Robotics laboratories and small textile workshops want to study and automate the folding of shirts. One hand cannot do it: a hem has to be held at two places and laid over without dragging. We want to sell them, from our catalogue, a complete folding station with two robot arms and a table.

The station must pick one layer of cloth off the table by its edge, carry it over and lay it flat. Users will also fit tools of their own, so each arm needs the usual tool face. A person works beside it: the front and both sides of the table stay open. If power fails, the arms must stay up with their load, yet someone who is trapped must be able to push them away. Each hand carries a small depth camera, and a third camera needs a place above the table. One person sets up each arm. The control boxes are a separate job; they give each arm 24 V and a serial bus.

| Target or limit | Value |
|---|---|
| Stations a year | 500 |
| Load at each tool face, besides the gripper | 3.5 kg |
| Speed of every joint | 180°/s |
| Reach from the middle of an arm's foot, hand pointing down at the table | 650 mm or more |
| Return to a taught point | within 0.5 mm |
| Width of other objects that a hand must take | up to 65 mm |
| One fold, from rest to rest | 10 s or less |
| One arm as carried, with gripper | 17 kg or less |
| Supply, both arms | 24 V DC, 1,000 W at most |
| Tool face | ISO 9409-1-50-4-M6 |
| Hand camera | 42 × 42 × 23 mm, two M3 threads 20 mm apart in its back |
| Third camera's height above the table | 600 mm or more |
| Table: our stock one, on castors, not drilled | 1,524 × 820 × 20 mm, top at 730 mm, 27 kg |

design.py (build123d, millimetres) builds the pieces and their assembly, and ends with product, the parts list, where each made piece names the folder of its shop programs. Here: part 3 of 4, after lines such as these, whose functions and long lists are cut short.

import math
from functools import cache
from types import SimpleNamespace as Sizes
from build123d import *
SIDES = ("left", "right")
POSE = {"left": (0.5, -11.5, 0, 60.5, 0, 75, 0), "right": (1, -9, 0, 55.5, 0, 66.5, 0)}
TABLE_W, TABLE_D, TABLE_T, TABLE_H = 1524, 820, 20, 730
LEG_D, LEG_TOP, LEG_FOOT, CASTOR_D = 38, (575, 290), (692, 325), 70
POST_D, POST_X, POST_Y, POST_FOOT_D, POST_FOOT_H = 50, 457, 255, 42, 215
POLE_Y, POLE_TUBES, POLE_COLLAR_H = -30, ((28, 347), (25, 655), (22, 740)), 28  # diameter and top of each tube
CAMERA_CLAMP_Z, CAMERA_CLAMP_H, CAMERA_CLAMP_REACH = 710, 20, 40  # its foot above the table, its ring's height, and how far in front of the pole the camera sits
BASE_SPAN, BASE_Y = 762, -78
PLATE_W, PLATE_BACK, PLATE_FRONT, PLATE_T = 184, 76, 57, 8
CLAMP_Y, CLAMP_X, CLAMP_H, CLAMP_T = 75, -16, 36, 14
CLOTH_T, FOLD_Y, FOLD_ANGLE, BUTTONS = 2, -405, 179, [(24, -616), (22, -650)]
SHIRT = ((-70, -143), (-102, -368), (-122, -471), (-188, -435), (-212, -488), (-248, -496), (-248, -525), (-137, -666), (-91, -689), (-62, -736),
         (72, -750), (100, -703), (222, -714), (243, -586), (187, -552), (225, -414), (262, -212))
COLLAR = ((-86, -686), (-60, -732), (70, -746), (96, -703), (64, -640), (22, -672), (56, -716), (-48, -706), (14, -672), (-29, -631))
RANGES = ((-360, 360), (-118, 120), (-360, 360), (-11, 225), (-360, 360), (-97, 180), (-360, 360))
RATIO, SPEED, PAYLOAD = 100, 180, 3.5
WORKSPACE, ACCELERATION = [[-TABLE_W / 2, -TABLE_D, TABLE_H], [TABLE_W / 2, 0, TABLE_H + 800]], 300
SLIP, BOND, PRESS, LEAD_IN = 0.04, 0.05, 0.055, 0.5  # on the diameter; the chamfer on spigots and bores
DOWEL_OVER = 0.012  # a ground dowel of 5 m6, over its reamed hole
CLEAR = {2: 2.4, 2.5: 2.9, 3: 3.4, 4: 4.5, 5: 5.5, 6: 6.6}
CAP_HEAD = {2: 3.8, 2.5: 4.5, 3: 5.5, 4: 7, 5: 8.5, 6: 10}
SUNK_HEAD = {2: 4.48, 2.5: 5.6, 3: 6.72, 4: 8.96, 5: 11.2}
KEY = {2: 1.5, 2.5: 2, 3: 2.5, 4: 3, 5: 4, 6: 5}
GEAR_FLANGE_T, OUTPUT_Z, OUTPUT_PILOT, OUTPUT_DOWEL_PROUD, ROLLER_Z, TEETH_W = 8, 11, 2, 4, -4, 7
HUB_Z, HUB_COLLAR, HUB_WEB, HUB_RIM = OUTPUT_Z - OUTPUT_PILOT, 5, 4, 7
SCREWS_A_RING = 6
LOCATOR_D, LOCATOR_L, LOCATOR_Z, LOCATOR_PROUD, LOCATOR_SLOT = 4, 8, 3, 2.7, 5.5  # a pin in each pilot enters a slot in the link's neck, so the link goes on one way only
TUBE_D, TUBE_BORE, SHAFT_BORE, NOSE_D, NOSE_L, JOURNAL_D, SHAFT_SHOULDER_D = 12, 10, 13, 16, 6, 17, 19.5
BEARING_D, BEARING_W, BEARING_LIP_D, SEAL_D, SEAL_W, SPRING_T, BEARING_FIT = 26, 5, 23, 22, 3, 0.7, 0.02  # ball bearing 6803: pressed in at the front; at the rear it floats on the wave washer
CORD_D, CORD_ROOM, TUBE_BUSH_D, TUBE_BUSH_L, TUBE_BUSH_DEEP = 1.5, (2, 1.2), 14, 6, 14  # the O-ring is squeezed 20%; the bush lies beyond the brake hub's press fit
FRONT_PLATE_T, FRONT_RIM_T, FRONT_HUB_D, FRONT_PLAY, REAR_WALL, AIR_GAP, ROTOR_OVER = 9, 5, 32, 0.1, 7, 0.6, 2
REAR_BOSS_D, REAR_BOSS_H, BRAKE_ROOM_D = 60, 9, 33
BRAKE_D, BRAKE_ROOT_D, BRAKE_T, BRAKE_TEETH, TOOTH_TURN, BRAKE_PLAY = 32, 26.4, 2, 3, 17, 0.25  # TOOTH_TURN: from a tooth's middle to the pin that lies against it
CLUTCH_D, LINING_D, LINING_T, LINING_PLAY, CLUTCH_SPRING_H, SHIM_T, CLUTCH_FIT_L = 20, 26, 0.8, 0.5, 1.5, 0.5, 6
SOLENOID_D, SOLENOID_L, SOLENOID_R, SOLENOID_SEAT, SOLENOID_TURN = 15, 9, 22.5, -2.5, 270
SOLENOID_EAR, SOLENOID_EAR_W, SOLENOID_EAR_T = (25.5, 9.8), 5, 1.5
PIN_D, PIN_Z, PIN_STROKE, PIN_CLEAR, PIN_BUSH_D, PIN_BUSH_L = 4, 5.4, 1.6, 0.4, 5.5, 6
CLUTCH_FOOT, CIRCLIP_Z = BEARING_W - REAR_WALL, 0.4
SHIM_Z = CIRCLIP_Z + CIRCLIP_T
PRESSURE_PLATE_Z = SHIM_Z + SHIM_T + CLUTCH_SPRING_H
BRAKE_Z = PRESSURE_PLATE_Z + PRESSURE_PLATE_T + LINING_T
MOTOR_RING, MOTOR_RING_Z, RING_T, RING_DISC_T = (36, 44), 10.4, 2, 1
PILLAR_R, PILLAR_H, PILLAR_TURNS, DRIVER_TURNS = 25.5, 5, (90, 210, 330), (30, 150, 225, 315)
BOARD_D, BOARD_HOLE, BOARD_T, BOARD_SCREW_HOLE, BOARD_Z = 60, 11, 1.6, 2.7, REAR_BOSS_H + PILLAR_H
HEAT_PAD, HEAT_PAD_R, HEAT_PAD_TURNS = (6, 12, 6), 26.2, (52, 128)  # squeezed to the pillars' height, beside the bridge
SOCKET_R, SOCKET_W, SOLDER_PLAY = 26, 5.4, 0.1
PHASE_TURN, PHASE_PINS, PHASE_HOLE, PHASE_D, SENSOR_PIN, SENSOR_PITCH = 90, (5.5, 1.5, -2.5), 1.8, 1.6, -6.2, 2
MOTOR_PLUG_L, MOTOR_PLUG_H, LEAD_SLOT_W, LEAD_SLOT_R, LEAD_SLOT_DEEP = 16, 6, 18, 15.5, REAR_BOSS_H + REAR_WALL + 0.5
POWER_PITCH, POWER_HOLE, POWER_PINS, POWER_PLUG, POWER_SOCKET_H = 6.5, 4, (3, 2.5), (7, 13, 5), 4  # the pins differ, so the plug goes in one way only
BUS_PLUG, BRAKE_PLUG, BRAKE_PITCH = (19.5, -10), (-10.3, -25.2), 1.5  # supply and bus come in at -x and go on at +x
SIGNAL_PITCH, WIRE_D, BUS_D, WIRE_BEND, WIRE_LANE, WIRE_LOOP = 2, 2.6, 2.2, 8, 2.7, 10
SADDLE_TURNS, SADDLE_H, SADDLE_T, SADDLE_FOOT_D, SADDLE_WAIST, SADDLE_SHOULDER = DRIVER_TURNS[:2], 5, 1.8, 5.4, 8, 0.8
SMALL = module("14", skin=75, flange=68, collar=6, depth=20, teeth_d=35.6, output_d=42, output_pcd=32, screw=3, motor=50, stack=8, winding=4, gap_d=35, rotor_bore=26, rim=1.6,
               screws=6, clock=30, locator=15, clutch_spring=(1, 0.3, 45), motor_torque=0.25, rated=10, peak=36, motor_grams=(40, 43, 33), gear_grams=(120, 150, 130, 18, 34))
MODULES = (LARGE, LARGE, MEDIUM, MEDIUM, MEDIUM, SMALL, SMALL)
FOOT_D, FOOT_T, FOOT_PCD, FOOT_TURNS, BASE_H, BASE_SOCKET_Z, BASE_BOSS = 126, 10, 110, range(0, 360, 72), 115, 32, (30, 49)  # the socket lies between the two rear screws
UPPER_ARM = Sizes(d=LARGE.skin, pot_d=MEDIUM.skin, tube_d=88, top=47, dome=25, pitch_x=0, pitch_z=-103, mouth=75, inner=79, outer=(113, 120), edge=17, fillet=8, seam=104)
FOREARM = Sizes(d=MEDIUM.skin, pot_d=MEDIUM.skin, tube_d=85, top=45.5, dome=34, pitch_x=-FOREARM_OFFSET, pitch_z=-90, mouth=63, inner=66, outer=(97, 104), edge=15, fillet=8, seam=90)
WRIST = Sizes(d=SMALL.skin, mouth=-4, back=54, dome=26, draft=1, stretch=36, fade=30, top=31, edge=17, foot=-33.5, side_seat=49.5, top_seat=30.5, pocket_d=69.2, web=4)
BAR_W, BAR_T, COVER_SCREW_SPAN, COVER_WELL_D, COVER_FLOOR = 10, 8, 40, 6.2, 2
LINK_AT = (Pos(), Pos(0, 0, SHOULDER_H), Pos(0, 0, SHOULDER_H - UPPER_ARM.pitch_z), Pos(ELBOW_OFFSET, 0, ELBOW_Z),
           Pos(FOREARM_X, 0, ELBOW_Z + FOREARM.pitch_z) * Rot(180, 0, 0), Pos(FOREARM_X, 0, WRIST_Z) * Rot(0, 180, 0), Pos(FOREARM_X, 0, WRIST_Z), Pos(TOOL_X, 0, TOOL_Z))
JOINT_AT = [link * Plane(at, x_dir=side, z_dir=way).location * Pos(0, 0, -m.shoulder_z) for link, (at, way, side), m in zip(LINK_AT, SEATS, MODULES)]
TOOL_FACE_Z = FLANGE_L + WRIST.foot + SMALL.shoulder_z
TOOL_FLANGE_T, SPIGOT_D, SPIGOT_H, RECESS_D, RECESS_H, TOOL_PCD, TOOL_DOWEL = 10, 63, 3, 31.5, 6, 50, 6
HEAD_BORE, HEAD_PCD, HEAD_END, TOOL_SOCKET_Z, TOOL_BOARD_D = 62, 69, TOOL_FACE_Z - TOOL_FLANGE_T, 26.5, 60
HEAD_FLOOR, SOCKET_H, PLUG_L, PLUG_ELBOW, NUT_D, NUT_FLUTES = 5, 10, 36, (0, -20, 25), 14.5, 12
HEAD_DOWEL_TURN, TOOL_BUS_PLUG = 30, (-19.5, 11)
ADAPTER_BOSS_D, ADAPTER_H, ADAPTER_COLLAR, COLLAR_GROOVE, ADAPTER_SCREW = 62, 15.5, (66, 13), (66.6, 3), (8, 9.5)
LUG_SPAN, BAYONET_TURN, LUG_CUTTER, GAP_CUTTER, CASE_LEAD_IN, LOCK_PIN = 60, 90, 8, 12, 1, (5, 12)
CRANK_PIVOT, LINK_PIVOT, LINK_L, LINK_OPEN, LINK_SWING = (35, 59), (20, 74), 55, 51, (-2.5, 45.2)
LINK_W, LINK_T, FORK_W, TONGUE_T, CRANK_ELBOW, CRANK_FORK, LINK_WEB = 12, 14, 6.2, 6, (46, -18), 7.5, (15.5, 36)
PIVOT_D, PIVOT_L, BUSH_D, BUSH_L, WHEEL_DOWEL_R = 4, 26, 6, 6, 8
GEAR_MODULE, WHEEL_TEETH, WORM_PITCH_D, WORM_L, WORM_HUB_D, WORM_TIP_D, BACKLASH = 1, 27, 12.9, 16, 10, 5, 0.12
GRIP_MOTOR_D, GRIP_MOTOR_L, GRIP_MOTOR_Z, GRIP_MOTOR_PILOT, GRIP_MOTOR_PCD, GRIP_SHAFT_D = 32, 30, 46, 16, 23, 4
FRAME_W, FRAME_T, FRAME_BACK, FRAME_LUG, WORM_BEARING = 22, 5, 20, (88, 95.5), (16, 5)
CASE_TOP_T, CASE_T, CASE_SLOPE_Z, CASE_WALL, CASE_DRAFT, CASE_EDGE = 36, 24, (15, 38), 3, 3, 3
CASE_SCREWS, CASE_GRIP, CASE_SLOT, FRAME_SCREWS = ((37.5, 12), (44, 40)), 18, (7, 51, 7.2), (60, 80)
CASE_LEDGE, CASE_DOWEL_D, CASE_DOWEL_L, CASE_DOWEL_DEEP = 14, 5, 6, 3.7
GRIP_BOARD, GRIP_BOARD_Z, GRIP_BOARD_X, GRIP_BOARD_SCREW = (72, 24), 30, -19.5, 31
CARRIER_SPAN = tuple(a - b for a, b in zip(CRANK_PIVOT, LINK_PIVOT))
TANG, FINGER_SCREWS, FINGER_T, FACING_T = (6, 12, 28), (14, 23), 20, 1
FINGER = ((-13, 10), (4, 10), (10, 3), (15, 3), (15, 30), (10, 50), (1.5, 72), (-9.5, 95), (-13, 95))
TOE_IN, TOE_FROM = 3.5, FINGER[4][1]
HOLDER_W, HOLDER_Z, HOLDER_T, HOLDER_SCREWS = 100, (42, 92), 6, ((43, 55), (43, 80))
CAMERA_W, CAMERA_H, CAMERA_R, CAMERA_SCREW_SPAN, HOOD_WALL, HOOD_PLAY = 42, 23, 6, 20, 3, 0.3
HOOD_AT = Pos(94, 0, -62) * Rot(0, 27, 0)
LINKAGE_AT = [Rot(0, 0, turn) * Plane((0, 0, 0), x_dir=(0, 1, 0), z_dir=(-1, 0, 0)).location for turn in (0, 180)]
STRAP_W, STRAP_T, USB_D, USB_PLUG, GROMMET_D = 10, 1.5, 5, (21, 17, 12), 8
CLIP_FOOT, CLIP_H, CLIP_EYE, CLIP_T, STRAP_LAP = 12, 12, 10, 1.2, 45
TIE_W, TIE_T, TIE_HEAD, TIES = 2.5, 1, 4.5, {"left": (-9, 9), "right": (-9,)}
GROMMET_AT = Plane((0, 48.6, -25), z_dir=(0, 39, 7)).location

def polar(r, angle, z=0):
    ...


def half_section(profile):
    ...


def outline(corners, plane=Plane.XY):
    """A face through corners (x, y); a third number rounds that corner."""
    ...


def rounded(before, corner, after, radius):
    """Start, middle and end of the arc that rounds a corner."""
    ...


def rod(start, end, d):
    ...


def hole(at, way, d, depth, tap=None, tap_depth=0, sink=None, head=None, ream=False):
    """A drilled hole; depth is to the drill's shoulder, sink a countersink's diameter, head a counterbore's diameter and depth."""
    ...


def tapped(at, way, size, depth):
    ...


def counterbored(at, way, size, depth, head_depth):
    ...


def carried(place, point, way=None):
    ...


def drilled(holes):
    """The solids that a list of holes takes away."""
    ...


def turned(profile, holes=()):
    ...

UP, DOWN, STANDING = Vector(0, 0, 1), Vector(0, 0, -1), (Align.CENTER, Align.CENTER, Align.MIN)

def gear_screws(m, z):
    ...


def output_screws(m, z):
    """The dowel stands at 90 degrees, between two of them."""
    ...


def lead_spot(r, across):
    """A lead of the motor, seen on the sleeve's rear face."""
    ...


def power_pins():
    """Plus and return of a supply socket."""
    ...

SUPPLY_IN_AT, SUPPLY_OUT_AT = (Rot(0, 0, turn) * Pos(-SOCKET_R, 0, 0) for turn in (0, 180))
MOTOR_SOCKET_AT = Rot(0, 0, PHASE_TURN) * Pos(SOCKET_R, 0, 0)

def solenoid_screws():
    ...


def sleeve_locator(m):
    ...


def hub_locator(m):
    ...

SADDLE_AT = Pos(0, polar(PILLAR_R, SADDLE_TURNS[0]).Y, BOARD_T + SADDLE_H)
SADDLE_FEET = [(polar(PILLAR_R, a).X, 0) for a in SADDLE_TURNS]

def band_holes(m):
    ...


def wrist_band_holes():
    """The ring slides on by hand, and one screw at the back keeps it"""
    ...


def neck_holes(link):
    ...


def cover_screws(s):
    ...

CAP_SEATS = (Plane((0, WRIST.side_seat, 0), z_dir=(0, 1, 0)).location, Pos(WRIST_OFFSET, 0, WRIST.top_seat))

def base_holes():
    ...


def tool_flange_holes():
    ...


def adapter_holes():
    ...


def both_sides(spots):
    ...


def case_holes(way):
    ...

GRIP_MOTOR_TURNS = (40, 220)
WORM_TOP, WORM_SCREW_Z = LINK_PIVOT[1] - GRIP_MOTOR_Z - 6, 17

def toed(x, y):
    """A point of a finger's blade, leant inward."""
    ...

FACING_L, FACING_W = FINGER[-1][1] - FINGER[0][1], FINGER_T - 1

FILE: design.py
def make_screw(kind, d, length):
    head = {"ISO4762": lambda: [(d, 0), (CAP_HEAD[d], 0), (CAP_HEAD[d], d, d / 10), (0, d)],
            "ISO7380": lambda: [(d, 0), (1.9 * d, 0), (1.9 * d, 0.1 * d), (1.55 * d, 0.36 * d), (0.9 * d, 0.55 * d), (0, 0.55 * d)],
            "ISO10642": lambda: [(d, (d - SUNK_HEAD[d]) / 2), (SUNK_HEAD[d], 0), (0, 0)], "ISO4026": lambda: [(d, 0), (0, 0)]}[kind]()
    with BuildPart() as screw:
        revolve(half_section([(0, -length), (d, -length, d / 10), *head]), Axis.Z)
        with BuildSketch(Plane.XY.offset(head[-1][1])):
            RegularPolygon((KEY[d] if kind == "ISO4762" else d / 2 if kind == "ISO4026" else 0.64 * d) / 2, 6, major_radius=False)
        extrude(amount=-0.4 * d, mode=Mode.SUBTRACT)
    return screw.part


def make_dowel(d, length):
    return turned([(0, 0), (d, 0, 0.3), (d, length, 0.3), (0, length)])


def pull_dowel_holes():
    return [tapped((0, 0, LOCK_PIN[1]), DOWN, 3, 5)]


def make_pull_dowel():
    """A screw in its thread draws it out."""
    with BuildPart() as dowel:
        add(make_dowel(LOCK_PIN[0] + DOWEL_OVER, LOCK_PIN[1]))
        add(drilled(pull_dowel_holes()), mode=Mode.SUBTRACT)
    return dowel.part


def make_socket(d, thread_l):
    """A round panel socket; the panel's face is z = 0."""
    with BuildPart() as socket:
        revolve(half_section([(0, -thread_l), (d, -thread_l), (d, SOCKET_H, LEAD_IN), (d - 3, SOCKET_H), (d - 3, 3), (0, 3)]), Axis.Z)
        with BuildSketch():
            RegularPolygon(d / 2 + 1, 6, major_radius=False)
        extrude(amount=2.5)
    return socket.part


def make_plug_nut():
    with BuildPart() as nut:
        revolve(half_section([(12, 4), (NUT_D, 4, LEAD_IN), (NUT_D, 9), (NUT_D - 1, 9), (NUT_D - 1, 10), (NUT_D, 10), (NUT_D, SOCKET_H + 7, LEAD_IN),
                              (9, SOCKET_H + 7), (9, SOCKET_H), (12, SOCKET_H)]), Axis.Z)
        with PolarLocations(NUT_D / 2 + 0.6, NUT_FLUTES, 180 / NUT_FLUTES):
            Cylinder(1, PLUG_L, align=STANDING, mode=Mode.SUBTRACT)
    return nut.part


def make_tool_plug():
    return turned([(0, 3), (9, 3), (9, SOCKET_H + 7), (12, SOCKET_H + 7), (12, PLUG_L - 8), (7, PLUG_L), (0, PLUG_L)])


def make_angled_tool_plug():
    _, drop, z = PLUG_ELBOW
    with BuildPart() as plug:
        revolve(half_section([(0, 3), (9, 3), (9, SOCKET_H + 7), (13, SOCKET_H + 7), (13, z + 7, 2), (0, z + 7)]), Axis.Z)
        add(Solid.make_cone(5.5, 4, -drop, Plane((0, 0, z), z_dir=(0, -1, 0))))
    return plug.part


# ================================================================ bought units of gripper and station
def grip_motor_holes():
    return [tapped(polar(GRIP_MOTOR_PCD / 2, a), UP, 2.5, 6) for a in GRIP_MOTOR_TURNS]


def make_grip_motor():
    d, pilot = GRIP_MOTOR_D, GRIP_MOTOR_PILOT - SLIP
    return turned([(GRIP_SHAFT_D + 0.1, -2), (pilot, -2, 0.3), (pilot, 0), (d, 0, LEAD_IN), (d, 12), (d - 1, 12), (d - 1, GRIP_MOTOR_L, 1), (0, GRIP_MOTOR_L), (0, 8), (GRIP_SHAFT_D + 0.1, 8)],
                  grip_motor_holes())


def make_grip_motor_shaft():
    with BuildPart() as shaft:
        revolve(half_section([(0, -15), (GRIP_SHAFT_D - 0.02, -15, 0.3), (GRIP_SHAFT_D - 0.02, 7.9), (0, 7.9)]), Axis.Z)
        with Locations((GRIP_SHAFT_D / 2, 0, -15)):
            Box(1, GRIP_SHAFT_D, 8, align=STANDING, mode=Mode.SUBTRACT)
    return shaft.part


def make_cable_bush(web):
    """Rubber, squeezed 0.3 a side; its slit is left out"""
    return turned([(TUBE_BORE, 0.3), (NOSE_D + 0.6, 0.3, LEAD_IN), (NOSE_D + 0.6, web), (NOSE_D + 3, web), (NOSE_D + 3, web + 1), (TUBE_BORE, web + 1, 2)])


def make_grommet():
    return turned([(USB_D, -6), (10, -6), (10, -4), (GROMMET_D, -4), (GROMMET_D, 0.4), (16, 0.4), (15, 1.4), (10, 1.6), (7, 5), (USB_D, 5)])


def camera_holes():
    return [tapped((0, side * CAMERA_SCREW_SPAN / 2, 0), DOWN, 3, 4) for side in (-1, 1)]


def make_camera():
    with BuildPart() as camera:
        with BuildSketch():
            RectangleRounded(CAMERA_W, CAMERA_W, CAMERA_R)
        extrude(amount=-CAMERA_H)
        with Locations((0, -9, -CAMERA_H), (0, 9, -CAMERA_H)):
            Cylinder(4.5, 2, mode=Mode.SUBTRACT)  # lenses
        with Locations((0, CAMERA_W / 2, -CAMERA_H / 2)):
            Box(12, 10, 2, mode=Mode.SUBTRACT)  # USB 3 Micro-B socket
        add(drilled(camera_holes()), mode=Mode.SUBTRACT)
    return camera.part


def make_usb_plug():
    with BuildPart() as plug:
        with Locations((0, USB_PLUG[1] / 2, 0)):
            Box(*USB_PLUG)
        fillet(plug.edges().filter_by(Axis.X), 3)
        with Locations((0, -2, 0)):
            Box(12, 6, 2)
    return plug.part


def make_strap(d):
    """Hook-and-loop tape round a barrel, with the camera's cable under it at +x, where its ends overlap."""
    with BuildPart() as strap:
        with BuildSketch():
            with Locations((d / 2, 0)):
                Rectangle(d, STRAP_LAP)
            for grow, mode in ((2 * STRAP_T, Mode.INTERSECT), (STRAP_T, Mode.ADD), (0, Mode.SUBTRACT)):
                big, small, apart = d / 2 + grow, USB_D / 2 + 0.5 + grow, (d + USB_D) / 2 + 0.5
                lean = math.degrees(math.acos((big - small) / apart))
                a, b, c, e = polar(big, lean), polar(big, -lean), polar(small, -lean) + (apart, 0), polar(small, lean) + (apart, 0)
                add(Face(Wire([Edge.make_three_point_arc(a, (-big, 0), b), Edge.make_line(b, c), Edge.make_three_point_arc(c, (apart + small, 0), e), Edge.make_line(e, a)])), mode=mode)
        extrude(amount=STRAP_W)
    return strap.part


def tie_round(held, head):
    """A cable tie round a section in y and z, with its head standing on a point of it."""
    with BuildPart() as tie:
        with BuildSketch(Plane.YZ):
            offset(held, amount=TIE_T)
            add(held, mode=Mode.SUBTRACT)
        extrude(amount=TIE_W / 2, both=True)
        with Locations((0, head[0] + math.copysign(TIE_T + TIE_HEAD, head[0]) / 2, head[1])):
            Box(TIE_HEAD, TIE_HEAD, TIE_HEAD)
    return tie.part


def make_cable_tie():
    """Round the camera's hood and its plug, in the hood's axes."""
    side, low, plug, middle = CAMERA_W / 2 + HOOD_PLAY + HOOD_WALL, -CAMERA_H - HOOD_WALL, CAMERA_W / 2 + USB_PLUG[1], -HOOD_WALL - CAMERA_H / 2
    return tie_round(outline([(-side, 0), (-side, low), (side, low), (plug, middle - USB_PLUG[2] / 2), (plug, middle + USB_PLUG[2] / 2), (side, 0)]), (-side, middle / 2))


def make_harness_tie():
    """Round a saddle's waist and the three leads on it, which it squeezes"""
    side, top = SADDLE_WAIST / 2, WIRE_D - 0.1
    return tie_round(outline([(-side, BUS_D - 0.3, 1), (-side, -SADDLE_T), (side, -SADDLE_T), (side, top, 1), (0, top)]), (side, 0))


def make_cable_clip():
    """The cable runs along x; the eye is drawn shut"""
    with BuildPart() as clip:
        with BuildSketch():
            RectangleRounded(CLIP_FOOT, CLIP_FOOT, 2)
        extrude(amount=2)
        with BuildSketch(Plane.YZ):
            Rectangle(2 * CLIP_T, CLIP_H, align=STANDING[1:])
            with Locations((0, CLIP_H)):
                Circle(CLIP_EYE / 2 + CLIP_T)
                Circle(CLIP_EYE / 2, mode=Mode.SUBTRACT)
        extrude(amount=2, both=True)
    return clip.part


CLAMP_GRIP = PLATE_T + TABLE_T


def make_clamp_frame():
    """The origin is the middle of the fixed jaw's pad; the spine lies behind the table's edge."""
    throat, low = BASE_Y - CLAMP_X - 4, -CLAMP_GRIP - 26
    with BuildPart() as frame:
        extrude(outline([(8, 3), (8, 16, 8), (throat - 14, CLAMP_H + 6, 16), (throat - 14, low - 18, 16), (10, low - 16, 4), (10, low), (throat, low, 8), (throat, CLAMP_H - 14, 8), (-10, 8), (-10, 3)],
                        Plane.XZ), amount=CLAMP_T / 2, both=True)
        with BuildSketch():
            RectangleRounded(28, 22, 5)
        extrude(amount=6)
        add(rod((0, 0, low), (0, 0, low - 20), 10), mode=Mode.SUBTRACT)
    return frame.part


def make_clamp_screw():
    with BuildPart() as screw:
        revolve(half_section([(0, 0), (22, 0), (22, -3), (10, -7), (10, -62), (14, -62), (14, -76, 1), (0, -76)]), Axis.Z)
        add(rod((0, -30, -69), (0, 30, -69), 6))
    return screw.part


def make_table_top():
    with BuildPart() as top:
        Box(TABLE_W, TABLE_D, TABLE_T, align=STANDING)
        fillet(top.edges().filter_by(Axis.Z), 4)
    return top.part


def make_table_leg():
    """A splayed leg on a castor; the origin lies on the floor under its top."""
    top, reach = TABLE_H - TABLE_T, math.dist(LEG_TOP, LEG_FOOT)
    with BuildPart() as leg:
        for x, z in ((0, top - 4), (reach, CASTOR_D + 8)):
            with BuildSketch(Plane((x, 0, z))):
                Circle(LEG_D / 2)
        loft()
        add([rod((0, 0, top - 4), (0, 0, top), 90), rod((reach, 0, CASTOR_D + 8), (reach, 0, CASTOR_D), 12)])
    return leg.part


def make_castor():
    with BuildPart() as castor:
        add([rod((0, side * 8, CASTOR_D / 2), (0, side * 26, CASTOR_D / 2), CASTOR_D) for side in (-1, 1)])
        add(rod((0, 0, 15), (0, 0, CASTOR_D), 28))
    return castor.part


def make_table_post():
    top = TABLE_H - TABLE_T
    return turned([(0, POST_FOOT_H), (POST_D, POST_FOOT_H, 2), (POST_D, top - 4), (100, top - 4), (100, top), (0, top)])


def make_post_foot():
    return turned([(0, 0), (POST_FOOT_D - 6, 0), (POST_FOOT_D - 6, 10), (POST_FOOT_D, 10), (POST_FOOT_D, POST_FOOT_H), (0, POST_FOOT_H)])


def make_pole():
    """Telescopic, with twist locks, on a foot that clamps the table's edge."""
    profile, back = [(0, 6), (POLE_TUBES[0][0], 6)], 2 - POLE_Y
    for (d, top), (next_d, _) in zip(POLE_TUBES, POLE_TUBES[1:]):
        profile += [(d, top - POLE_COLLAR_H), (d + 7, top - POLE_COLLAR_H, 1.5), (d + 7, top, 1.5), (next_d, top)]
    with BuildPart() as pole:
        revolve(half_section([*profile, (*POLE_TUBES[-1], 2), (0, POLE_TUBES[-1][1])]), Axis.Z)
        low = -TABLE_T - 24
        extrude(outline([(-24, 0), (back, 0), (back, low), (-14, low), (-14, low - 6), (back + 6, low - 6, 5), (back + 6, 6, 5), (-24, 6, 3)], Plane.YZ), amount=23, both=True)
        revolve(half_section([(0, -TABLE_T), (26, -TABLE_T), (26, -TABLE_T - 4), (8, -TABLE_T - 4), (8, low - 25), (34, low - 25), (34, low - 40, 3), (0, low - 40)]), Axis.Z)
    return pole.part


def make_camera_clamp():
    """A ring with a thumb screw round the pole's top tube, and a ball head with a 1/4 inch screw for the third camera."""
    top, middle, y = CAMERA_CLAMP_H, CAMERA_CLAMP_H / 2, -CAMERA_CLAMP_REACH
    with BuildPart() as clamp:
        add(rod((0, 0, 0), (0, 0, top), 36))
        add(rod((0, 0, middle), (0, y, middle), 12))
        add(rod((16, 0, middle), (34, 0, middle), 14))
        add(rod((0, y, 0), (0, y, top), 20))
        with Locations((0, y, top)):
            Sphere(8)
        add(rod((0, y, top), (0, y, top + 12), 6))
        add(rod((0, y, top + 12), (0, y, top + 15), 26))
        add(rod((0, y, top + 15), (0, y, top + 20), 6.35))
        add(rod((0, 0, -1), (0, 0, top + 1), POLE_TUBES[-1][0]), mode=Mode.SUBTRACT)
    return clamp.part


def make_shirt(keep):
    """What lies on one side of the fold; the cloth is flat"""
    with BuildPart() as shirt:
        extrude(outline([(x, y, 6) for x, y in SHIRT]), amount=CLOTH_T, dir=UP)
        extrude(outline(COLLAR), amount=3 * CLOTH_T, dir=UP)
        with Locations(BUTTONS):
            Cylinder(5.5, 2 * CLOTH_T, align=STANDING)
        split(bisect_by=Plane.XZ.offset(-FOLD_Y), keep=keep)
    return shirt.part


# ================================================================ where everything sits, and how it goes together
PLACES, BODIES, JOINS, JOINTS, STOPS, COUPLES, LOOPS, BENDS, DRIVES, TOOLS, CABLES, ORDER = {}, {"frame": []}, [], [], [], [], [], [], [], [], [], []


def put(piece, at, body):
    PLACES.setdefault(piece, []).append(at)
    BODIES.setdefault(body, []).append(f"{piece}-{len(PLACES[piece])}")
    return BODIES[body][-1]


def comes(copies, at, travel, way=UP):
    return {"put": [copies] if isinstance(copies, str) else list(copies), "from": carried(at, (0, 0, 0), way)[1], "travel": travel}


def screw_in(piece, at, holes, body, clear=25):
    """A screw in each hole; the steps that drive them."""
    steps = []
    for h in holes:
        sunk = h.head[1] if h.head else (h.sink - SUNK_HEAD[next(d for d in CLEAR if CLEAR[d] == h.d)]) / 2 if h.sink else 0
        place = at * Plane(h.at + h.way * sunk, z_dir=-h.way).location
        step = comes(put(piece, place, body), place, float(piece.rpartition("x")[2]) + sunk + clear)
        if steps and steps[-1]["from"] == step["from"]:
            steps[-1]["put"] += step["put"]
        else:
            steps.append(step)
    return steps


def spots(points):
    return [hole(p, DOWN, 0, 0) for p in points]


def hinge(name, on, moves, at, **more):
    point, axis = carried(at, (0, 0, 0), UP)
    JOINTS.append({"name": name, "type": "hinge", "on": on, "moves": moves, "at": point, "axis": axis, **more})


def cable(d, finish, radius, corners):
    """A cable along (body, point) corners, each bent to the radius."""
    points = [p for _, p in corners]
    through_points = [[*corners[0], (points[1] - points[0]).normalized()]]
    for (body, corner), before, after in zip(corners[1:], points, points[2:]):
        start, middle, end = rounded(before, corner, after, radius)
        bend = [[body, start, (corner - before).normalized()], [body, middle, (end - start).normalized()], [body, end, (after - corner).normalized()]]
        through_points += bend[::2] if (end - start).length > d else bend[1:2]
    CABLES.append({"d": d, "finish": finish, "through": through_points + [[*corners[-1], (points[-1] - points[-2]).normalized()]]})


def beside(corners, lane):
    """The corners of a lead that runs lane to the right of these over a board; the last only gives the heading."""
    points = [Vector(p) for p in corners]
    rights = [(b - a).cross(UP).normalized() for a, b in zip(points, points[1:])]
    return [p + (a + b) * lane / (1 + a.dot(b)) for p, a, b in zip(points, rights[:1] + rights, rights)]


def slack_cable(corners, first, last):
    """A free-hanging cable through (body, point)."""
    points = [p for _, p in corners]
    ways = [first, *((b - a).normalized() + (c - b).normalized() for a, b, c in zip(points, points[1:], points[2:])), last]
    CABLES.append({"d": USB_D, "finish": "black rubber", "through": [[*corner, way.normalized()] for corner, way in zip(corners, ways)]})


def link_frames(side, pose=None):
    frames = [Pos(BASE_SPAN * (SIDES.index(side) - 0.5), BASE_Y, TABLE_H + PLATE_T) * Rot(0, 0, -90)]
    for at, angle in zip(JOINT_AT, pose or POSE[side]):
        frames.append(frames[-1] * at * Rot(0, 0, angle) * at.inverse())
    return frames


def press_in(dowel, piece, place, body, way=UP):
    """Presses a dowel into a piece while this still lies on the anvil by itself."""
    JOINS.append([pin := put(dowel, place, body), piece, "press"])
    return comes(pin, place, 15, way)


def locate(piece, at, h, body):
    """Presses the locating pin into its hole in a pilot."""
    return press_in(f"Dowel {LOCATOR_D}x{LOCATOR_L}", piece, at * Plane(h.at + h.way * (LOCATOR_L - LOCATOR_PROUD), z_dir=-h.way).location, body)


def connect(kind, at, board, body):
    """A socket that is soldered to a board, and the plug in it."""
    socket, plug = put(f"{kind} socket", at, body), put(f"{kind} plug", at, body)
    JOINS.extend([[socket, board, "solder"], [plug, socket, "snap" if kind == "Supply" else "press"]])
    return socket, plug


def fit_clutch(name, m, rear, body):
    """The brake wheel in its slip clutch, built and tried aside. One lining is bonded to the hub's collar and one to the pressure plate,
    so that the clutch always slips on the hardened wheel, where its torque was set, and never on the soft hub."""
    hub, ring = put("Brake hub", rear, body), put("Motor encoder ring", rear * Pos(0, 0, MOTOR_RING_Z), body)
    wheel = put("Brake wheel", rear * Pos(0, 0, BRAKE_Z), f"{name} brake wheel")
    hub_lining, plate_lining, plate, spring, shim, clip = (put(piece, rear * Pos(0, 0, z), body) for piece, z in (
        ("Brake lining", BRAKE_Z + BRAKE_T), ("Brake lining", BRAKE_Z - LINING_T), ("Pressure plate", PRESSURE_PLATE_Z),
        (f"Clutch spring {m.name}", SHIM_Z + SHIM_T), ("Clutch shim", SHIM_Z), ("Circlip", CIRCLIP_Z)))
    stack = (hub_lining, wheel, f"@{name} lined plate", spring, shim, clip)
    ORDER.extend([{"group": f"{name} lined plate", "steps": [{"put": [plate]}, comes(plate_lining, rear, 8)]},
                  {"group": f"{name} clutch", "steps": [{"put": [hub]}, comes(ring, rear, 8), *(comes(copy, rear, 15, DOWN) for copy in stack)]}])
    JOINS.extend([[ring, hub, "glue"], [hub_lining, hub, "glue"], [plate_lining, plate, "glue"], [clip, hub, "snap"]])
    hinge(f"{name} clutch", body, f"{name} brake wheel", rear * Pos(0, 0, BRAKE_Z + BRAKE_T / 2), holds_by=[plate_lining, wheel])
    return hub


def fit_saddle(at, body):
    """The steps that screw a saddle onto two pillars, with the board between, and the one that ties the leads to it."""
    saddle, tie = put("Harness saddle", at * SADDLE_AT, body), put("Harness tie", at * SADDLE_AT, body)
    JOINS.append([tie, saddle, "tie"])
    return [comes(saddle, at, 20), *screw_in("Button screw M2.5x10", at * SADDLE_AT, spots(SADDLE_FEET), body), {"put": [tie], "in_place": "tied"}]


def fit_driver(name, sleeve, rear, body):
    """The steps that put the board on the sleeve; the motor is plugged in just before it is set down."""
    at, boss = rear * Pos(0, 0, BOARD_Z), rear * Pos(0, 0, REAR_BOSS_H)
    board, pads = put("Driver board", at, body), [put("Heat pad", boss * Rot(0, 0, a) * Pos(HEAT_PAD_R, 0, 0), body) for a in HEAT_PAD_TURNS]
    sockets, plugs = zip(*(connect(kind, at * place, board, body) for kind, place in (("Motor", MOTOR_SOCKET_AT), ("Supply", SUPPLY_OUT_AT), ("Supply", SUPPLY_IN_AT))))
    ORDER.append({"group": f"{name} board", "steps": [{"put": [board]}, comes(sockets, at, 10, DOWN), comes(grommet := put("Harness grommet", at, body), at, 15), comes(plugs[0], at, 15, DOWN)]})
    JOINS.extend([[grommet, board, "press"], *([pad, sleeve, "glue"] for pad in pads)])
    return [comes([put("Board pillar", boss * Pos(polar(PILLAR_R, a)), body) for a in DRIVER_TURNS], rear, 15), comes(pads, rear, 15), comes(f"@{name} board", rear, 20),
            *screw_in("Cap screw M2.5x5", at, spots(polar(PILLAR_R, a, BOARD_T) for a in DRIVER_TURNS[2:]), body), comes(plugs[1:], at, 15), *fit_saddle(at, body)]


def fit_module(name, m, at, out, fixed, moved):
    """Builds one joint module aside; at is its place on the fixed link, out the same on the link that it moves.
    Only stator, rotor, linings, encoder rings and heat pads are bonded, each to its own carrier: the module comes apart in the reverse order."""
    rear, spins, size = at * m.rear, f"{name} rotor", m.name
    sleeve, plate = put(f"Sleeve {size}", at, fixed), put(f"Bearing plate {size}", at, fixed)
    stator, windings, rotor = put(f"Stator {size}", at, fixed), put(f"Windings {size}", at, fixed), put(f"Rotor {size}", at, spins)
    shaft, tube = put(f"Rotor shaft {size}", at, spins), put(f"Cable tube {size}", out, moved)
    spring = put("Preload washer", at * Pos(0, 0, m.wall_z - BEARING_W - SPRING_T), fixed)
    back, front = ([put("Rotor bearing outer ring", at * Pos(0, 0, z), fixed), put("Rotor bearing inner ring", at * Pos(0, 0, z), spins)]
                   for z in (m.wall_z - BEARING_W, m.plate_z - FRONT_PLATE_T))
    retainer = put("Retaining ring", at * Pos(0, 0, m.retainer_z), fixed)
    seal = put("Lip seal", at * Pos(0, 0, m.plate_z - SEAL_W - 0.5), fixed)
    oring = put(f"O-ring {size}", at * Pos(0, 0, -m.depth - CORD_ROOM[1] / 2), fixed)
    bush = put("Tube bush", rear * Pos(0, 0, MOTOR_RING_Z - TUBE_BUSH_DEEP), spins)
    spline, housing, output, cup, cam = (put(f"{piece} {size}", place, body) for piece, place, body in (
        ("Circular spline", at, fixed), ("Crossed roller outer ring", at, fixed), ("Crossed roller inner ring", out, moved), ("Flexspline", out, moved), ("Wave generator", at, spins)))
    hub, output_ring = fit_clutch(name, m, rear, spins), put("Output encoder ring", out * m.rear, moved)
    brake_at = rear * Rot(0, 0, SOLENOID_TURN)
    solenoid, pin = put("Brake solenoid", brake_at, fixed), put("Brake pin", brake_at, f"{name} brake pin")
    guide = put("Brake pin bush", brake_at * Plane((SOLENOID_R - PIN_BUSH_L, 0, PIN_Z), z_dir=(1, 0, 0)).location, fixed)
    ORDER.extend([
        {"group": f"{name} plate", "steps": [{"put": [plate]}, comes(front, at, 10, DOWN), comes(retainer, at, 10, DOWN)]},  # the bearing is pressed in by its outer ring
        {"group": f"{name} shaft", "steps": [{"put": [shaft]}, comes(rotor, at, 50), comes(back, at, 25, DOWN), comes(bush, rear, 20),
                                             comes(f"@{name} plate", at, 25),  # pressed on by the inner ring, with a sleeve through the seal's empty bore
                                             comes(seal, at, 15), comes(oring, at, 15)]},
        {"group": f"{name} tube", "steps": [{"put": [tube]}, comes(output_ring, at, 100)]}])
    steps = [{"put": [sleeve]}, locate(sleeve, at, sleeve_locator(m), fixed), comes(guide, brake_at, 25, (1, 0, 0)), comes(spring, at, 80), comes([stator, windings], at, 75),
             comes(f"@{name} shaft", at, 90), comes(cam, at, 35),
             comes(f"@{name} clutch", rear, 20),  # pressed on while the wave generator's hub stands on the anvil
             comes([spline, housing, output, cup], at, 35), *screw_in("Cap screw M3x12", at, spots(gear_screws(m, GEAR_FLANGE_T - 3.2)), fixed),
             comes(f"@{name} tube", rear, 100), comes([solenoid, pin], brake_at, 25, (1, 0, 0)),
             *screw_in("Cap screw M2x5", brake_at, spots(p + UP * SOLENOID_EAR_T for p in solenoid_screws()), fixed), *fit_driver(name, sleeve, rear, fixed)]
    ORDER.append({"group": name, "steps": steps})
    JOINS.extend([[a, b, "glue"] for a, b in ((stator, sleeve), (rotor, shaft), (output_ring, tube))])
    JOINS.extend([[a, b, "press"] for a, b in ((front[0], plate), (back[1], shaft), (front[1], shaft), (seal, plate), (bush, shaft), (cam, shaft), (hub, shaft), (guide, sleeve))])
    JOINS.append([retainer, plate, "snap"])
    hinge(spins, fixed, spins, at)
    point, inward = carried(brake_at, (SOLENOID_R, 0, PIN_Z), (-1, 0, 0))
    JOINTS.append({"name": f"{name} brake", "type": "slide", "on": fixed, "moves": f"{name} brake pin", "at": point, "axis": inward, "range": [0, PIN_STROKE], "holds_by": [pin, solenoid]})
    STOPS.extend({"joint": f"{name} brake", "at": end, "between": [pin, solenoid]} for end in (0, PIN_STROKE))
    COUPLES.append({"follows": spins, "drive": name, "ratio": -RATIO, "between": [cam, cup], "unit": True})
    DRIVES.append({"joint": name, "by": [stator, rotor], "rated": m.rated, "peak": m.peak, "speed": SPEED, "acceleration": ACCELERATION, "brake": True})


def fit_arm(side):
    frames, bodies = link_frames(side), ["frame", *(f"{side} {link.lower()}" for link in LINKS[1:])]
    foot = frames[0]
    plate = put("Base plate", foot * Pos(0, 0, -PLATE_T), "frame")
    pins = [put("Dowel 5x12", foot * Pos(0, y * FOOT_PCD / 2, -7), "frame") for y in (-1, 1)]
    links = [put(piece, frame * at, body) for piece, frame, at, body in zip(LINKS, frames, (*LINK_AT[:7], JOINT_AT[6]), bodies)]
    socket_at = foot * Plane((-BASE_BOSS[1], 0, BASE_SOCKET_Z), x_dir=(0, 1, 0), z_dir=(-1, 0, 0)).location
    ORDER.append({"group": f"{side} base", "steps": [{"put": [links[0]]}, comes(put("Base socket", socket_at, "frame"), socket_at, 25)]})
    ORDER.extend([comes(plate, foot, 20), comes(pins, foot, 15), comes(f"@{side} base", foot, 20), *screw_in("Cap screw M5x12", foot, base_holes()[:len(FOOT_TURNS)], "frame")])
    JOINS.extend([pin, plate, "press"] for pin in pins)
    for y in (-CLAMP_Y, CLAMP_Y):
        clamp = [put("Clamp frame", foot * Pos(CLAMP_X, y, 0), "frame"), put("Clamp screw", foot * Pos(CLAMP_X, y, -CLAMP_GRIP), "frame")]
        ORDER.append(comes(clamp, foot, 100, (-1, 0, 0)))
    for k, m in enumerate(MODULES):
        name, at, out, fixed, moved = f"{side} J{k + 1}", frames[k] * JOINT_AT[k], frames[k + 1] * JOINT_AT[k], bodies[k], bodies[k + 1]
        own, next_link = frames[k] * LINK_AT[k], frames[k + 1] * LINK_AT[k + 1]
        hinge(name, fixed, moved, at, range=[end - POSE[side][k] for end in RANGES[k]])
        fit_module(name, m, at, out, fixed, moved)
        radial, on_output = f"Countersunk screw M{m.screw}x8", lambda web: spots(output_screws(m, OUTPUT_Z + web))
        dowel_at = out * Pos(polar(m.output_pcd / 2, 90, OUTPUT_Z - OUTPUT_DOWEL_PROUD))
        ORDER.extend([comes(f"@{name}", at, 105), *screw_in(radial, own, neck_holes(k)[:SCREWS_A_RING], fixed)])
        if m is SMALL:
            band = put("Wrist band" if k == 5 else "Tool band", at * Pos(0, 0, m.shoulder_z), fixed)
            bush = put("Wrist cable bush" if k == 5 else "Head cable bush", out * Pos(0, 0, OUTPUT_Z), moved)
            JOINS.append([bush, links[k + 1], "press"])
            ORDER.extend([comes(band, at, 35), *screw_in("Countersunk screw M2x4", at * Pos(0, 0, m.shoulder_z), wrist_band_holes(), fixed)])
            dowels = [press_in("Dowel 3x8", links[k + 1], dowel_at, moved, DOWN)]
            if k == 6:
                dowels.append(press_in("Dowel 3x8", links[7], out * Pos(polar(HEAD_PCD / 2, HEAD_DOWEL_TURN, HEAD_END - 4.5)), moved))
            ORDER.append({"group": f"{name} link", "steps": [{"put": [links[k + 1]]}, *dowels]})
            ORDER.extend([comes(f"@{name} link", at, 20 if k == 6 else 100), *screw_in("Cap screw M3x12" if k == 6 else "Cap screw M3x10", out, on_output(HEAD_FLOOR if k == 6 else WRIST.web - 0.5), moved, 45)])
            ORDER.append(comes(bush, at, 55))
            continue
        hub = put(f"Output hub {m.name}", out, moved)
        ORDER.extend([{"group": f"{name} hub", "steps": [{"put": [hub]}, locate(hub, out, hub_locator(m), moved), press_in("Dowel 3x8", hub, dowel_at, moved, DOWN)]},
                      comes(f"@{name} hub", at, 12), *screw_in(f"Cap screw M{m.screw}x10", out, on_output(HUB_WEB), moved),
                      comes(links[k + 1], at, 150), *screw_in(radial, next_link, neck_holes(k + 1)[SCREWS_A_RING:2 * SCREWS_A_RING], moved)])
        for half, slid in ((out * Rot(0, 0, 180), 180 * (k == 3)), (out, 0)):  # at the elbow the first half is slid round from the free side
            step = comes(put(f"Band half {m.name}", half, moved), half * Rot(0, 0, slid), 60, (0, 1, 0))
            turn = {"turn": {"at": half.position, "axis": carried(half, UP, UP)[1], "angle": slid}} if slid else {}
            ORDER.extend([{**step, **turn}, *screw_in("Countersunk screw M2x6", half, band_holes(m), moved)])
        if k in (1, 3):
            piece, s = ("Upper arm cover", UPPER_ARM) if k == 1 else ("Forearm cover", FOREARM)
            ORDER.append(comes(put(piece, next_link, moved), next_link, 20, (0, 1, 0)))
            ORDER.extend(screw_in("Cap screw M3x8", next_link, [counterbored(carried(p, UP * 14), (0, -1, 0), 3, 14, 14 - COVER_FLOOR) for p in cover_screws(s)], moved))
    for seat in CAP_SEATS:
        at = frames[6] * LINK_AT[6] * seat
        ORDER.append(comes(cap := put("Wrist cap", at, bodies[6]), at, 10))
        JOINS.append([cap, links[6], "snap"])
    head, hand = frames[7] * JOINT_AT[6], bodies[7]
    floor, board_at = OUTPUT_Z + HEAD_FLOOR, head * TOOL_BOARD_AT
    board, flange = put("Tool board", board_at, hand), put("Tool flange", head, hand)
    socket, plug = connect("Supply", board_at * SUPPLY_IN_AT, board, hand)
    ORDER.extend([{"group": f"{side} tool board", "steps": [{"put": [board]}, comes(socket, head, 10, DOWN), comes(grommet := put("Edge grommet", board_at, hand), head, 15), comes(plug, head, 15)]},
                  comes([put("Board pillar", head * Pos(polar(PILLAR_R, a, floor)), hand) for a in PILLAR_TURNS], head, 30), comes(f"@{side} tool board", head, 30),
                  *screw_in("Cap screw M2.5x5", board_at, spots([polar(PILLAR_R, PILLAR_TURNS[0], BOARD_T)]), hand), *fit_saddle(board_at * Rot(0, 0, 180), hand),
                  comes(put("Tool socket", head * TOOL_SOCKET_AT, hand), head * TOOL_SOCKET_AT, 15),
                  {"group": f"{side} flange", "steps": [{"put": [flange]}, press_in("Dowel 6x12", flange, head * Pos(polar(TOOL_PCD / 2, 180, TOOL_FACE_Z - 6)), hand)]},
                  comes(f"@{side} flange", head, 10), *screw_in("Cap screw M2.5x10", head, [h for h in tool_flange_holes() if h.head], hand)])
    JOINS.append([grommet, board, "press"])
    TOOLS.append({"on": flange, "at": carried(head, UP * TOOL_FACE_Z), "payload_kg": PAYLOAD, "workspace": WORKSPACE})
    fit_gripper(side, frames[7] * LINK_AT[7], hand)
    wire_arm(frames, bodies)
    dress_arm(side, frames, bodies, links)

def fit_gripper(side, at, hand):
    grip, spins = f"{side} gripper", f"{side} worm"
    back, front, frame, adapter = (put(piece, at, hand) for piece in ("Gripper back", "Gripper front", "Worm frame", "Gripper adapter"))
    motor_at, worm_at = at * Pos(0, 0, -GRIP_MOTOR_Z), at * Pos(0, 0, -LINK_PIVOT[1]) * Rot(0, 0, WORM_TURN)
    motor, shaft = put("Gripper motor", motor_at, hand), put("Gripper motor shaft", motor_at * Rot(0, 0, WORM_TURN), spins)
    worm, set_at = put("Worm", worm_at, spins), worm_at * Plane((GRIP_SHAFT_D / 2 + 3.5, 0, WORM_SCREW_Z), z_dir=(1, 0, 0)).location
    bearing_at = at * Pos(0, 0, -FRAME_LUG[0] - WORM_BEARING[1])
    bearing = [put("Worm bearing outer ring", bearing_at, hand), put("Worm bearing inner ring", bearing_at, spins)]
    JOINS.extend([[bearing[0], frame, "press"], [bearing[1], worm, "press"]])
    hinge(spins, hand, spins, at)
    ORDER.append({"group": f"{grip} motor", "steps": [{"put": [motor, shaft]}, comes(worm, at, 15, DOWN), comes(put("Set screw M3x4", set_at, spins), set_at, 15)]})
    ORDER.append({"group": f"{grip} drive", "steps": [{"put": [frame]}, {"put": bearing, "path": [carried(at, UP, way)[1] for way in ((0, 0, 8), (30, 0, 0))]},
                                                      comes(f"@{grip} motor", at, 55),
                                                      *screw_in("Cap screw M2.5x10", motor_at, [hole(polar(GRIP_MOTOR_PCD / 2, a, -FRAME_T), UP, 0, 0) for a in GRIP_MOTOR_TURNS], hand, 2)]})
    forward, bushes, linkages, fingers, blades = (1, 0, 0), {back: [], front: []}, [], [], []
    for k, plane in enumerate(at * plane for plane in LINKAGE_AT):
        inner, crank_body, finger_body = (f"{side} {part} {'AB'[k]}" for part in ("inner link", "crank", "finger"))
        link_at, crank_at = (plane * Pos(*pivot) * Rot(0, 0, LINK_OPEN) for pivot in (LINK_PIVOT, CRANK_PIVOT))
        tip_at = plane * Pos(*LINK_PIVOT) * Pos(polar(LINK_L, LINK_OPEN))
        link, wheel, crank_copy = put("Inner link", link_at, inner), put("Worm wheel", link_at * Rot(0, 0, 180 * k), inner), put("Crank", crank_at, crank_body)
        carrier, finger = put("Finger carrier", tip_at, finger_body), put("Finger", tip_at, finger_body)
        facing_at = tip_at * Plane(toed(FINGER[0][0], FINGER[0][1] + FACING_L / 2), x_dir=(0, 0, 1), z_dir=-polar(1, TOE_IN)).location
        facing = put("Finger facing", facing_at, finger_body)
        blades.append((finger, facing))
        eyes = [put("Pivot bush", tip_at * Pos(x, y, -BUSH_L / 2), finger_body) for x, y in ((0, 0), CARRIER_SPAN)]
        pins = [(put(piece, place * Pos(x, 0, -length / 2), body), owner) for place, body, owner in ((link_at, inner, link), (crank_at, crank_body, crank_copy))
                for piece, x, length in (("Dowel 4x26", 0, PIVOT_L), ("Dowel 4x14", LINK_L, LINK_T))]
        pins.append((put("Dowel 3x14", link_at * Pos(WHEEL_DOWEL_R, 0, -LINK_T / 2), inner), link))
        for half, z in zip((front, back) if k else (back, front), (CASE_SLOT[2], -CASE_SLOT[2] - BUSH_L)):
            bushes[half] += [put("Pivot bush", place * Pos(0, 0, z), hand) for place in (link_at, crank_at)]
        JOINS.extend([[facing, finger, "glue"], *([eye, carrier, "press"] for eye in eyes), *([*pair, "press"] for pair in pins)])
        ORDER.append({"group": finger_body, "steps": [{"put": [carrier]}, comes(eyes, plane, 10), comes(link, link_at, 30, (-1, 0, 0)), comes(wheel, link_at, 35, (-1, 0, 0)),
                                                      comes(crank_copy, crank_at, 40, (0, -1, 0)), comes([pin for pin, _ in pins], plane, 30)]})
        linkages.append(comes(f"@{finger_body}", at, 35, forward))
        fingers += [comes(finger, plane, 35, (0, 1, 0)), comes(facing, facing_at, 10),
                    *screw_in("Button screw M3x8", tip_at, [hole((FINGER[3][0], y, 0), (-1, 0, 0), 0, 0) for y in FINGER_SCREWS], finger_body)]
        hinge(inner if k else grip, hand, inner, link_at, range=LINK_SWING)
        hinge(crank_body, hand, crank_body, crank_at)
        hinge(finger_body, inner, finger_body, tip_at)
        LOOPS.append({"between": [finger_body, crank_body], **dict(zip(("at", "axis"), carried(crank_at, (LINK_L, 0, 0), UP)))})
        COUPLES.append({"follows": inner, "drive": spins, "ratio": 1 / WHEEL_TEETH * WORM_SENSE, "between": [wheel, worm]} if k else
                       {"follows": spins, "drive": grip, "ratio": WHEEL_TEETH * WORM_SENSE, "between": [worm, wheel]})
    JOINS.extend([bush, half, "press"] for half in bushes for bush in bushes[half])
    BENDS.extend([a, b] for a in blades[0] for b in blades[1])
    DRIVES.append({"joint": grip, "by": [motor, shaft], "rated": 2, "peak": 4, "speed": 90})
    camera_at = at * HOOD_AT * Pos(0, 0, -HOOD_WALL)
    camera, plug = put("Camera", camera_at, hand), put("USB plug", at * CAMERA_PLUG_AT, hand)
    key_at = at * Plane((LOCK_PIN[1] + 0.5 - CASE_TOP_T, 0, -ADAPTER_SCREW[1]), z_dir=(-1, 0, 0)).location
    key, holder = put("Pull dowel", key_at, hand), put("Camera holder", at, hand)
    dowels = [put("Hollow dowel", at * Plane((-CASE_DOWEL_L / 2, y, z), z_dir=forward).location, hand) for y, z in both_sides(CASE_SCREWS[1:])]
    ties = [put("Cable tie", at * HOOD_AT * Pos(x, 0, 0), hand) for x in TIES[side]]
    JOINS.extend([[plug, camera, "press"], [key, adapter, "press"], *([dowel, back, "press"] for dowel in dowels), *([tie, holder, "tie"] for tie in ties)])
    ORDER.extend([
        {"group": f"{grip} lid", "steps": [{"put": [front]}, comes(bushes[front], at, 20, (-1, 0, 0))]},
        {"group": grip, "steps": [
            {"put": [back]}, comes(bushes[back] + dowels, at, 20, forward), comes(put("Gripper board", at * GRIP_BOARD_AT, hand), at, 25, forward),
            *screw_in("Cap screw M2.5x5", at * GRIP_BOARD_AT, spots((x, 0, BOARD_T) for x in (-GRIP_BOARD_SCREW, GRIP_BOARD_SCREW)), hand),
            comes(f"@{grip} drive", at, 25, forward), *screw_in("Countersunk screw M3x8", at, [h for h in case_holes(-1) if h.sink], hand),
            *linkages, comes(put("Grommet", at * GROMMET_AT, hand), at, 15, forward),
            comes(f"@{grip} lid", at, 45, forward), *screw_in("Cap screw M3x30", at, [h for h in case_holes(-1) if h.head and h.d == CLEAR[3]], hand), *fingers]},
        comes(adapter, at, 15, DOWN), *screw_in("Cap screw M6x16", at, adapter_holes()[:4], hand),
        {**comes(f"@{grip}", at, 20, DOWN), "turn": {"at": at.position, "axis": carried(at, UP, UP)[1], "angle": BAYONET_TURN}},  # closed, run in and tried on the bench
        comes(key, key_at, 20), *screw_in("Cap screw M4x12", at, [h for h in case_holes(-1) if h.d == CLEAR[4]], hand),
        comes(holder, at, 20, forward),
        *screw_in("Button screw M3x12", at, [hole((CASE_T + HOLDER_T, y, z), (-1, 0, 0), 0, 0) for y, z in both_sides(HOLDER_SCREWS)], hand),
        comes(camera, camera_at, 30, DOWN), *screw_in("Button screw M3x6", at * HOOD_AT, camera_holes(), hand), comes(plug, at, 15, (0, 1, 0)), {"put": ties, "in_place": "tied"}])


def wire_arm(frames, bodies):
    """Supply, return and bus pair from board to board through every joint, gripped and plugged at both ends; the leads of each motor and brake."""
    boards = [frames[k] * JOINT_AT[k] * m.rear * Pos(0, 0, BOARD_Z) for k, m in enumerate(MODULES)] + [frames[7] * JOINT_AT[6] * TOOL_BOARD_AT]
    plus, minus = (p + Vector(POWER_PLUG[0] / 2, 0, BOARD_T + POWER_PLUG[2] / 2) for p in power_pins())
    # Each lead: its lane in the tube and on a driver board's saddle, where it leaves a board, and its last corners on the next one and on the tool board.
    leads = [(WIRE_D, finish, lane, seat, [carried(SUPPLY_OUT_AT, p)], *[[carried(SUPPLY_IN_AT, p + PLUG_APPROACH), carried(SUPPLY_IN_AT, p)]] * 2)
             for finish, lane, seat, p in (("red rubber", WIRE_LANE, 0, plus), ("black rubber", 0, WIRE_LANE, minus))]
    upright = lambda x, y: [(x, y, BOARD_T + WIRE_BEND), (x, y, BOARD_T)]
    leads.append((BUS_D, "blue rubber", -WIRE_LANE, -WIRE_LANE, upright(*BUS_PLUG)[::-1], upright(-BUS_PLUG[0], BUS_PLUG[1]), upright(*TOOL_BUS_PLUG)))
    for d, finish, lane, seat, start, end, last in leads:
        way = []
        for k, (across, corners, entry) in enumerate(HARNESS):
            way += [(bodies[k], carried(frames[k] * JOINT_AT[k - 1], (0, -lane, HARNESS_EXIT[k - 1])))] if k else []
            way += [(bodies[k], carried(frames[k] * LINK_AT[k], Vector(p) + Vector(across) * lane)) for p in corners]
            cable(d, finish, WIRE_BEND * d / WIRE_D, way + [(bodies[k], carried(boards[k], p)) for p in (*beside([entry, *SADDLE_WAY], seat), *end)])
            way = [(bodies[k], carried(boards[k], p)) for p in (*start, (0, lane, BOARD_T + WIRE_LOOP))]
        cable(d, finish, WIRE_BEND * d / WIRE_D, way + [(bodies[7], carried(boards[7], p)) for p in (*beside(TOOL_WAY, -lane), *last)])
    for m, board, body in zip(MODULES, boards, bodies):
        for y, d, finish in (*((y, PHASE_D, "yellow rubber") for y in PHASE_PINS), (SENSOR_PIN, 1.2, "grey rubber")):
            coil, plug = lead_spot(sum(m.winding_r) / 2, y) + DOWN * (BOARD_Z + REAR_WALL + 1), lead_spot(SOCKET_R, y) + DOWN * 2 * MOTOR_PLUG_H
            cable(d, finish, 5.2, [(body, carried(board, p)) for p in (coil, coil + UP * 2.8, plug + DOWN * 2.8, plug)])
        for way in (-1, 1):
            pad, z = Vector(BRAKE_PLUG[0], BRAKE_PLUG[1] + way * BRAKE_PITCH / 2), PIN_Z - BOARD_Z
            cable(0.8, "white rubber", 2.5, [(body, carried(board, p)) for p in ((-SOLENOID_D / 2, pad.Y, z), (pad.X, pad.Y, z), pad)])
    for y in TOOL_PINS:
        z = TOOL_SOCKET_Z - TOOL_BOARD_AT.position.Z + 1
        cable(1.2, "grey rubber", 4, [(bodies[7], carried(boards[7], p)) for p in ((y, TOOL_PLUG_R, BOARD_T), (y, TOOL_PLUG_R, z), (y, SMALL.skin / 2 - 6, z))])
    board = frames[7] * LINK_AT[7] * GRIP_BOARD_AT
    for y in (-SIGNAL_PITCH, 0, SIGNAL_PITCH):
        ends = ((0.5 - GRIP_MOTOR_D / 2, y, -GRIP_BOARD_X), (-GRIP_PLUG, y, -GRIP_BOARD_X), (-GRIP_PLUG, y, BOARD_T))
        cable(1.2, "yellow rubber", 6, [(bodies[7], carried(board, p)) for p in ends])
    ends = ((0.5 - GRIP_MOTOR_D / 2, HALL_PLUG[1], -GRIP_BOARD_X), (*HALL_PLUG, -GRIP_BOARD_X), (*HALL_PLUG, BOARD_T))
    cable(2.4, "grey rubber", 8, [(bodies[7], carried(board, p)) for p in ends])


def dress_arm(side, frames, bodies, links):
    """The gripper's lead, and the camera's cable. This slides in its straps and clips and draws on the slack behind the table:
    enough for the fold, but it is unplugged for whole turns of the roll axes."""
    hand, socket_at = frames[7] * LINK_AT[7], frames[7] * JOINT_AT[6] * TOOL_SOCKET_AT
    plug, *outlet = TOOL_PLUGS[side]
    ORDER.append(comes([put(plug, socket_at, bodies[7]), put(f"{plug} nut", socket_at, bodies[7])], socket_at, 15))
    start, out = carried(socket_at, *outlet)
    for link, at in CLIPS[side]:
        place = frames[link] * LINK_AT[link] * at
        ORDER.append(comes(clip := put("Cable clip", place, bodies[link]), place, 10))
        JOINS.append([clip, f"Wrist cap-{len(PLACES['Wrist cap'])}" if link == 6 else links[link], "glue"])
    inside = [carried(hand * GROMMET_AT, UP * z) for z in (9, 3, -3, -8)] + [carried(hand * GRIP_BOARD_AT, (GRIP_PLUG, 0, BOARD_T))]
    slack_cable([(bodies[7], p) for p in (start, *(carried(hand, p) for p in TOOL_LEAD[side]), *inside)], out, carried(hand, UP, (-1, 0, 0))[1])
    way = [(bodies[7], carried(hand * CAMERA_PLUG_AT, (-USB_PLUG[0] / 2, USB_PLUG[1] / 2, 0)))]
    for link, *where in CAMERA_CABLE[side]:
        if len(where) == 3:
            way.append((bodies[link], carried(frames[link] * LINK_AT[link], where)))
            continue
        joint, z, holder = STRAPS[link]
        at, m = frames[link] * JOINT_AT[joint] * Pos(0, 0, z) * Rot(0, 0, where[0]), MODULES[joint]
        strap = put(f"Strap {m.name}", at, bodies[link])
        JOINS.append([strap, [c for c in BODIES[bodies[link]] if c.startswith(holder)][-1] if holder else links[link], "tie"])  # closed by its own hooks
        ORDER.append({"put": [strap], "in_place": "tied"})
        way += [(bodies[link], carried(at, ((m.skin + USB_D) / 2 + 0.5, 0, h))) for h in (STRAP_W + 4, STRAP_W / 2, -4)]
    end = frames[0] * Pos(-220, -60, USB_PLUG[2] / 2 - TABLE_H - PLATE_T)
    ORDER.append(comes(put("USB plug", end, "frame"), end, 20))
    slack_cable(way + [("frame", carried(end, (USB_PLUG[0] / 2, USB_PLUG[1] / 2, 0)))], carried(hand * CAMERA_PLUG_AT, UP, (-1, 0, 0))[1], carried(end, UP, (-1, 0, 0))[1])


def fit_table():
    middle = Pos(0, -TABLE_D / 2, 0)
    table = [put("Table top", middle * Pos(0, 0, TABLE_H - TABLE_T), "frame")]
    for x, y in ((1, 1), (-1, 1), (-1, -1), (1, -1)):
        splay = math.degrees(math.atan2(y * (LEG_FOOT[1] - LEG_TOP[1]), x * (LEG_FOOT[0] - LEG_TOP[0])))
        table += [put("Table leg", middle * Pos(x * LEG_TOP[0], y * LEG_TOP[1]) * Rot(0, 0, splay), "frame"), put("Table castor", middle * Pos(x * LEG_FOOT[0], y * LEG_FOOT[1]), "frame")]
        table += [put(piece, middle * Pos(x * POST_X, y * POST_Y), "frame") for piece in ("Table post", "Table post foot")]
    pole, shirt = put("Pole", Pos(0, POLE_Y, TABLE_H), "frame"), put("Shirt", Pos(0, 0, TABLE_H), "frame")
    camera_clamp = put("Camera clamp", Pos(0, POLE_Y, TABLE_H + CAMERA_CLAMP_Z), "frame")
    hem = put("Shirt hem", Pos(0, 0, TABLE_H), "hem")
    hinge("hem", "frame", "hem", Plane((0, FOLD_Y, TABLE_H + CLOTH_T), z_dir=(1, 0, 0)).location, range=[0, FOLD_ANGLE], holds_by="load")
    JOINS.extend([[pole, table[0], "clamp"], [camera_clamp, pole, "clamp"], [shirt, table[0], "rests"]])
    ORDER.extend([{"put": table}, comes(pole, middle, 80, (0, 1, 0)), comes(camera_clamp, middle, 40), comes([shirt, hem], middle, 20)])


LINKS = ("Base", "Shoulder", "Upper arm", "Elbow", "Upper forearm", "Lower forearm", "Wrist", "Tool head")
TOOL_BOARD_AT = Pos(0, 0, OUTPUT_Z + HEAD_FLOOR + PILLAR_H)
TOOL_SOCKET_AT = Plane((0, SMALL.skin / 2, TOOL_SOCKET_Z), x_dir=(1, 0, 0), z_dir=(0, 1, 0)).location
GRIP_BOARD_AT = Plane((GRIP_BOARD_X, 0, -GRIP_BOARD_Z), x_dir=(0, 1, 0), z_dir=(1, 0, 0)).location
CAMERA_PLUG_AT = HOOD_AT * Pos(0, CAMERA_W / 2, -HOOD_WALL - CAMERA_H / 2)
TOOL_PINS, TOOL_PLUG_R, GRIP_PLUG, HALL_PLUG = (-3, -1, 1, 3), 16, 23.5, (-27.5, 8.8)
WORM_SENSE = -1
WORM_TURN = 90 - (180 - LINK_OPEN) * WHEEL_TEETH * WORM_SENSE  # brings a groove opposite a tooth
# The harness inside each link: how far it runs on along the joint before, the way its wires lie side by side, its corners, and where it comes over the board
HARNESS_EXIT = (61, 35, 32, 33, 37, 41)
HARNESS = (((0, -1, 1), [(8 - BASE_BOSS[1], 0, BASE_SOCKET_Z), (-28, 5, 34), (-11, 30, 32)], (19, 4, 31)),
           ((0, -2.5, -1), [(-15, -25, -89), (4, -37, -39)], (32, 0, 11)),
           ((0, -2.5, -2.5), [(8, 92, -30)], (28, 12, 18)),
           ((1.5, -2, 0), [(-12, 53, -31)], (21, 3, 19)),
           ((-1.5, 1.5, 2.5), [(-25, 79, -24)], (19, 8, 15)),
           ((-0.5, 2, 0), [(-8, -40, -118), (-4, -73, -54)], (28, 4, 12)),
           ((-1, 2, 2), [(15, 25, 7), (38, 19, 17)], (26, -10, 8)))
# Over a driver board's saddle; in the tool head the spare lead lies in one coil before it.
SADDLE_WAY = [(x, SADDLE_AT.position.Y + y, SADDLE_AT.position.Z + WIRE_D / 2) for x, y in ((8, 0), (-8, 0), (-18, -12))]
TOOL_WAY = [(x, y, BOARD_T + WIRE_LOOP) for x, y in ((0, 0), (-19, 0), (-19, 20), (10, 24), (25, 6))] + [(x, -y, z) for x, y, z in SADDLE_WAY]
PLUG_APPROACH = (5, 0, 3.5)
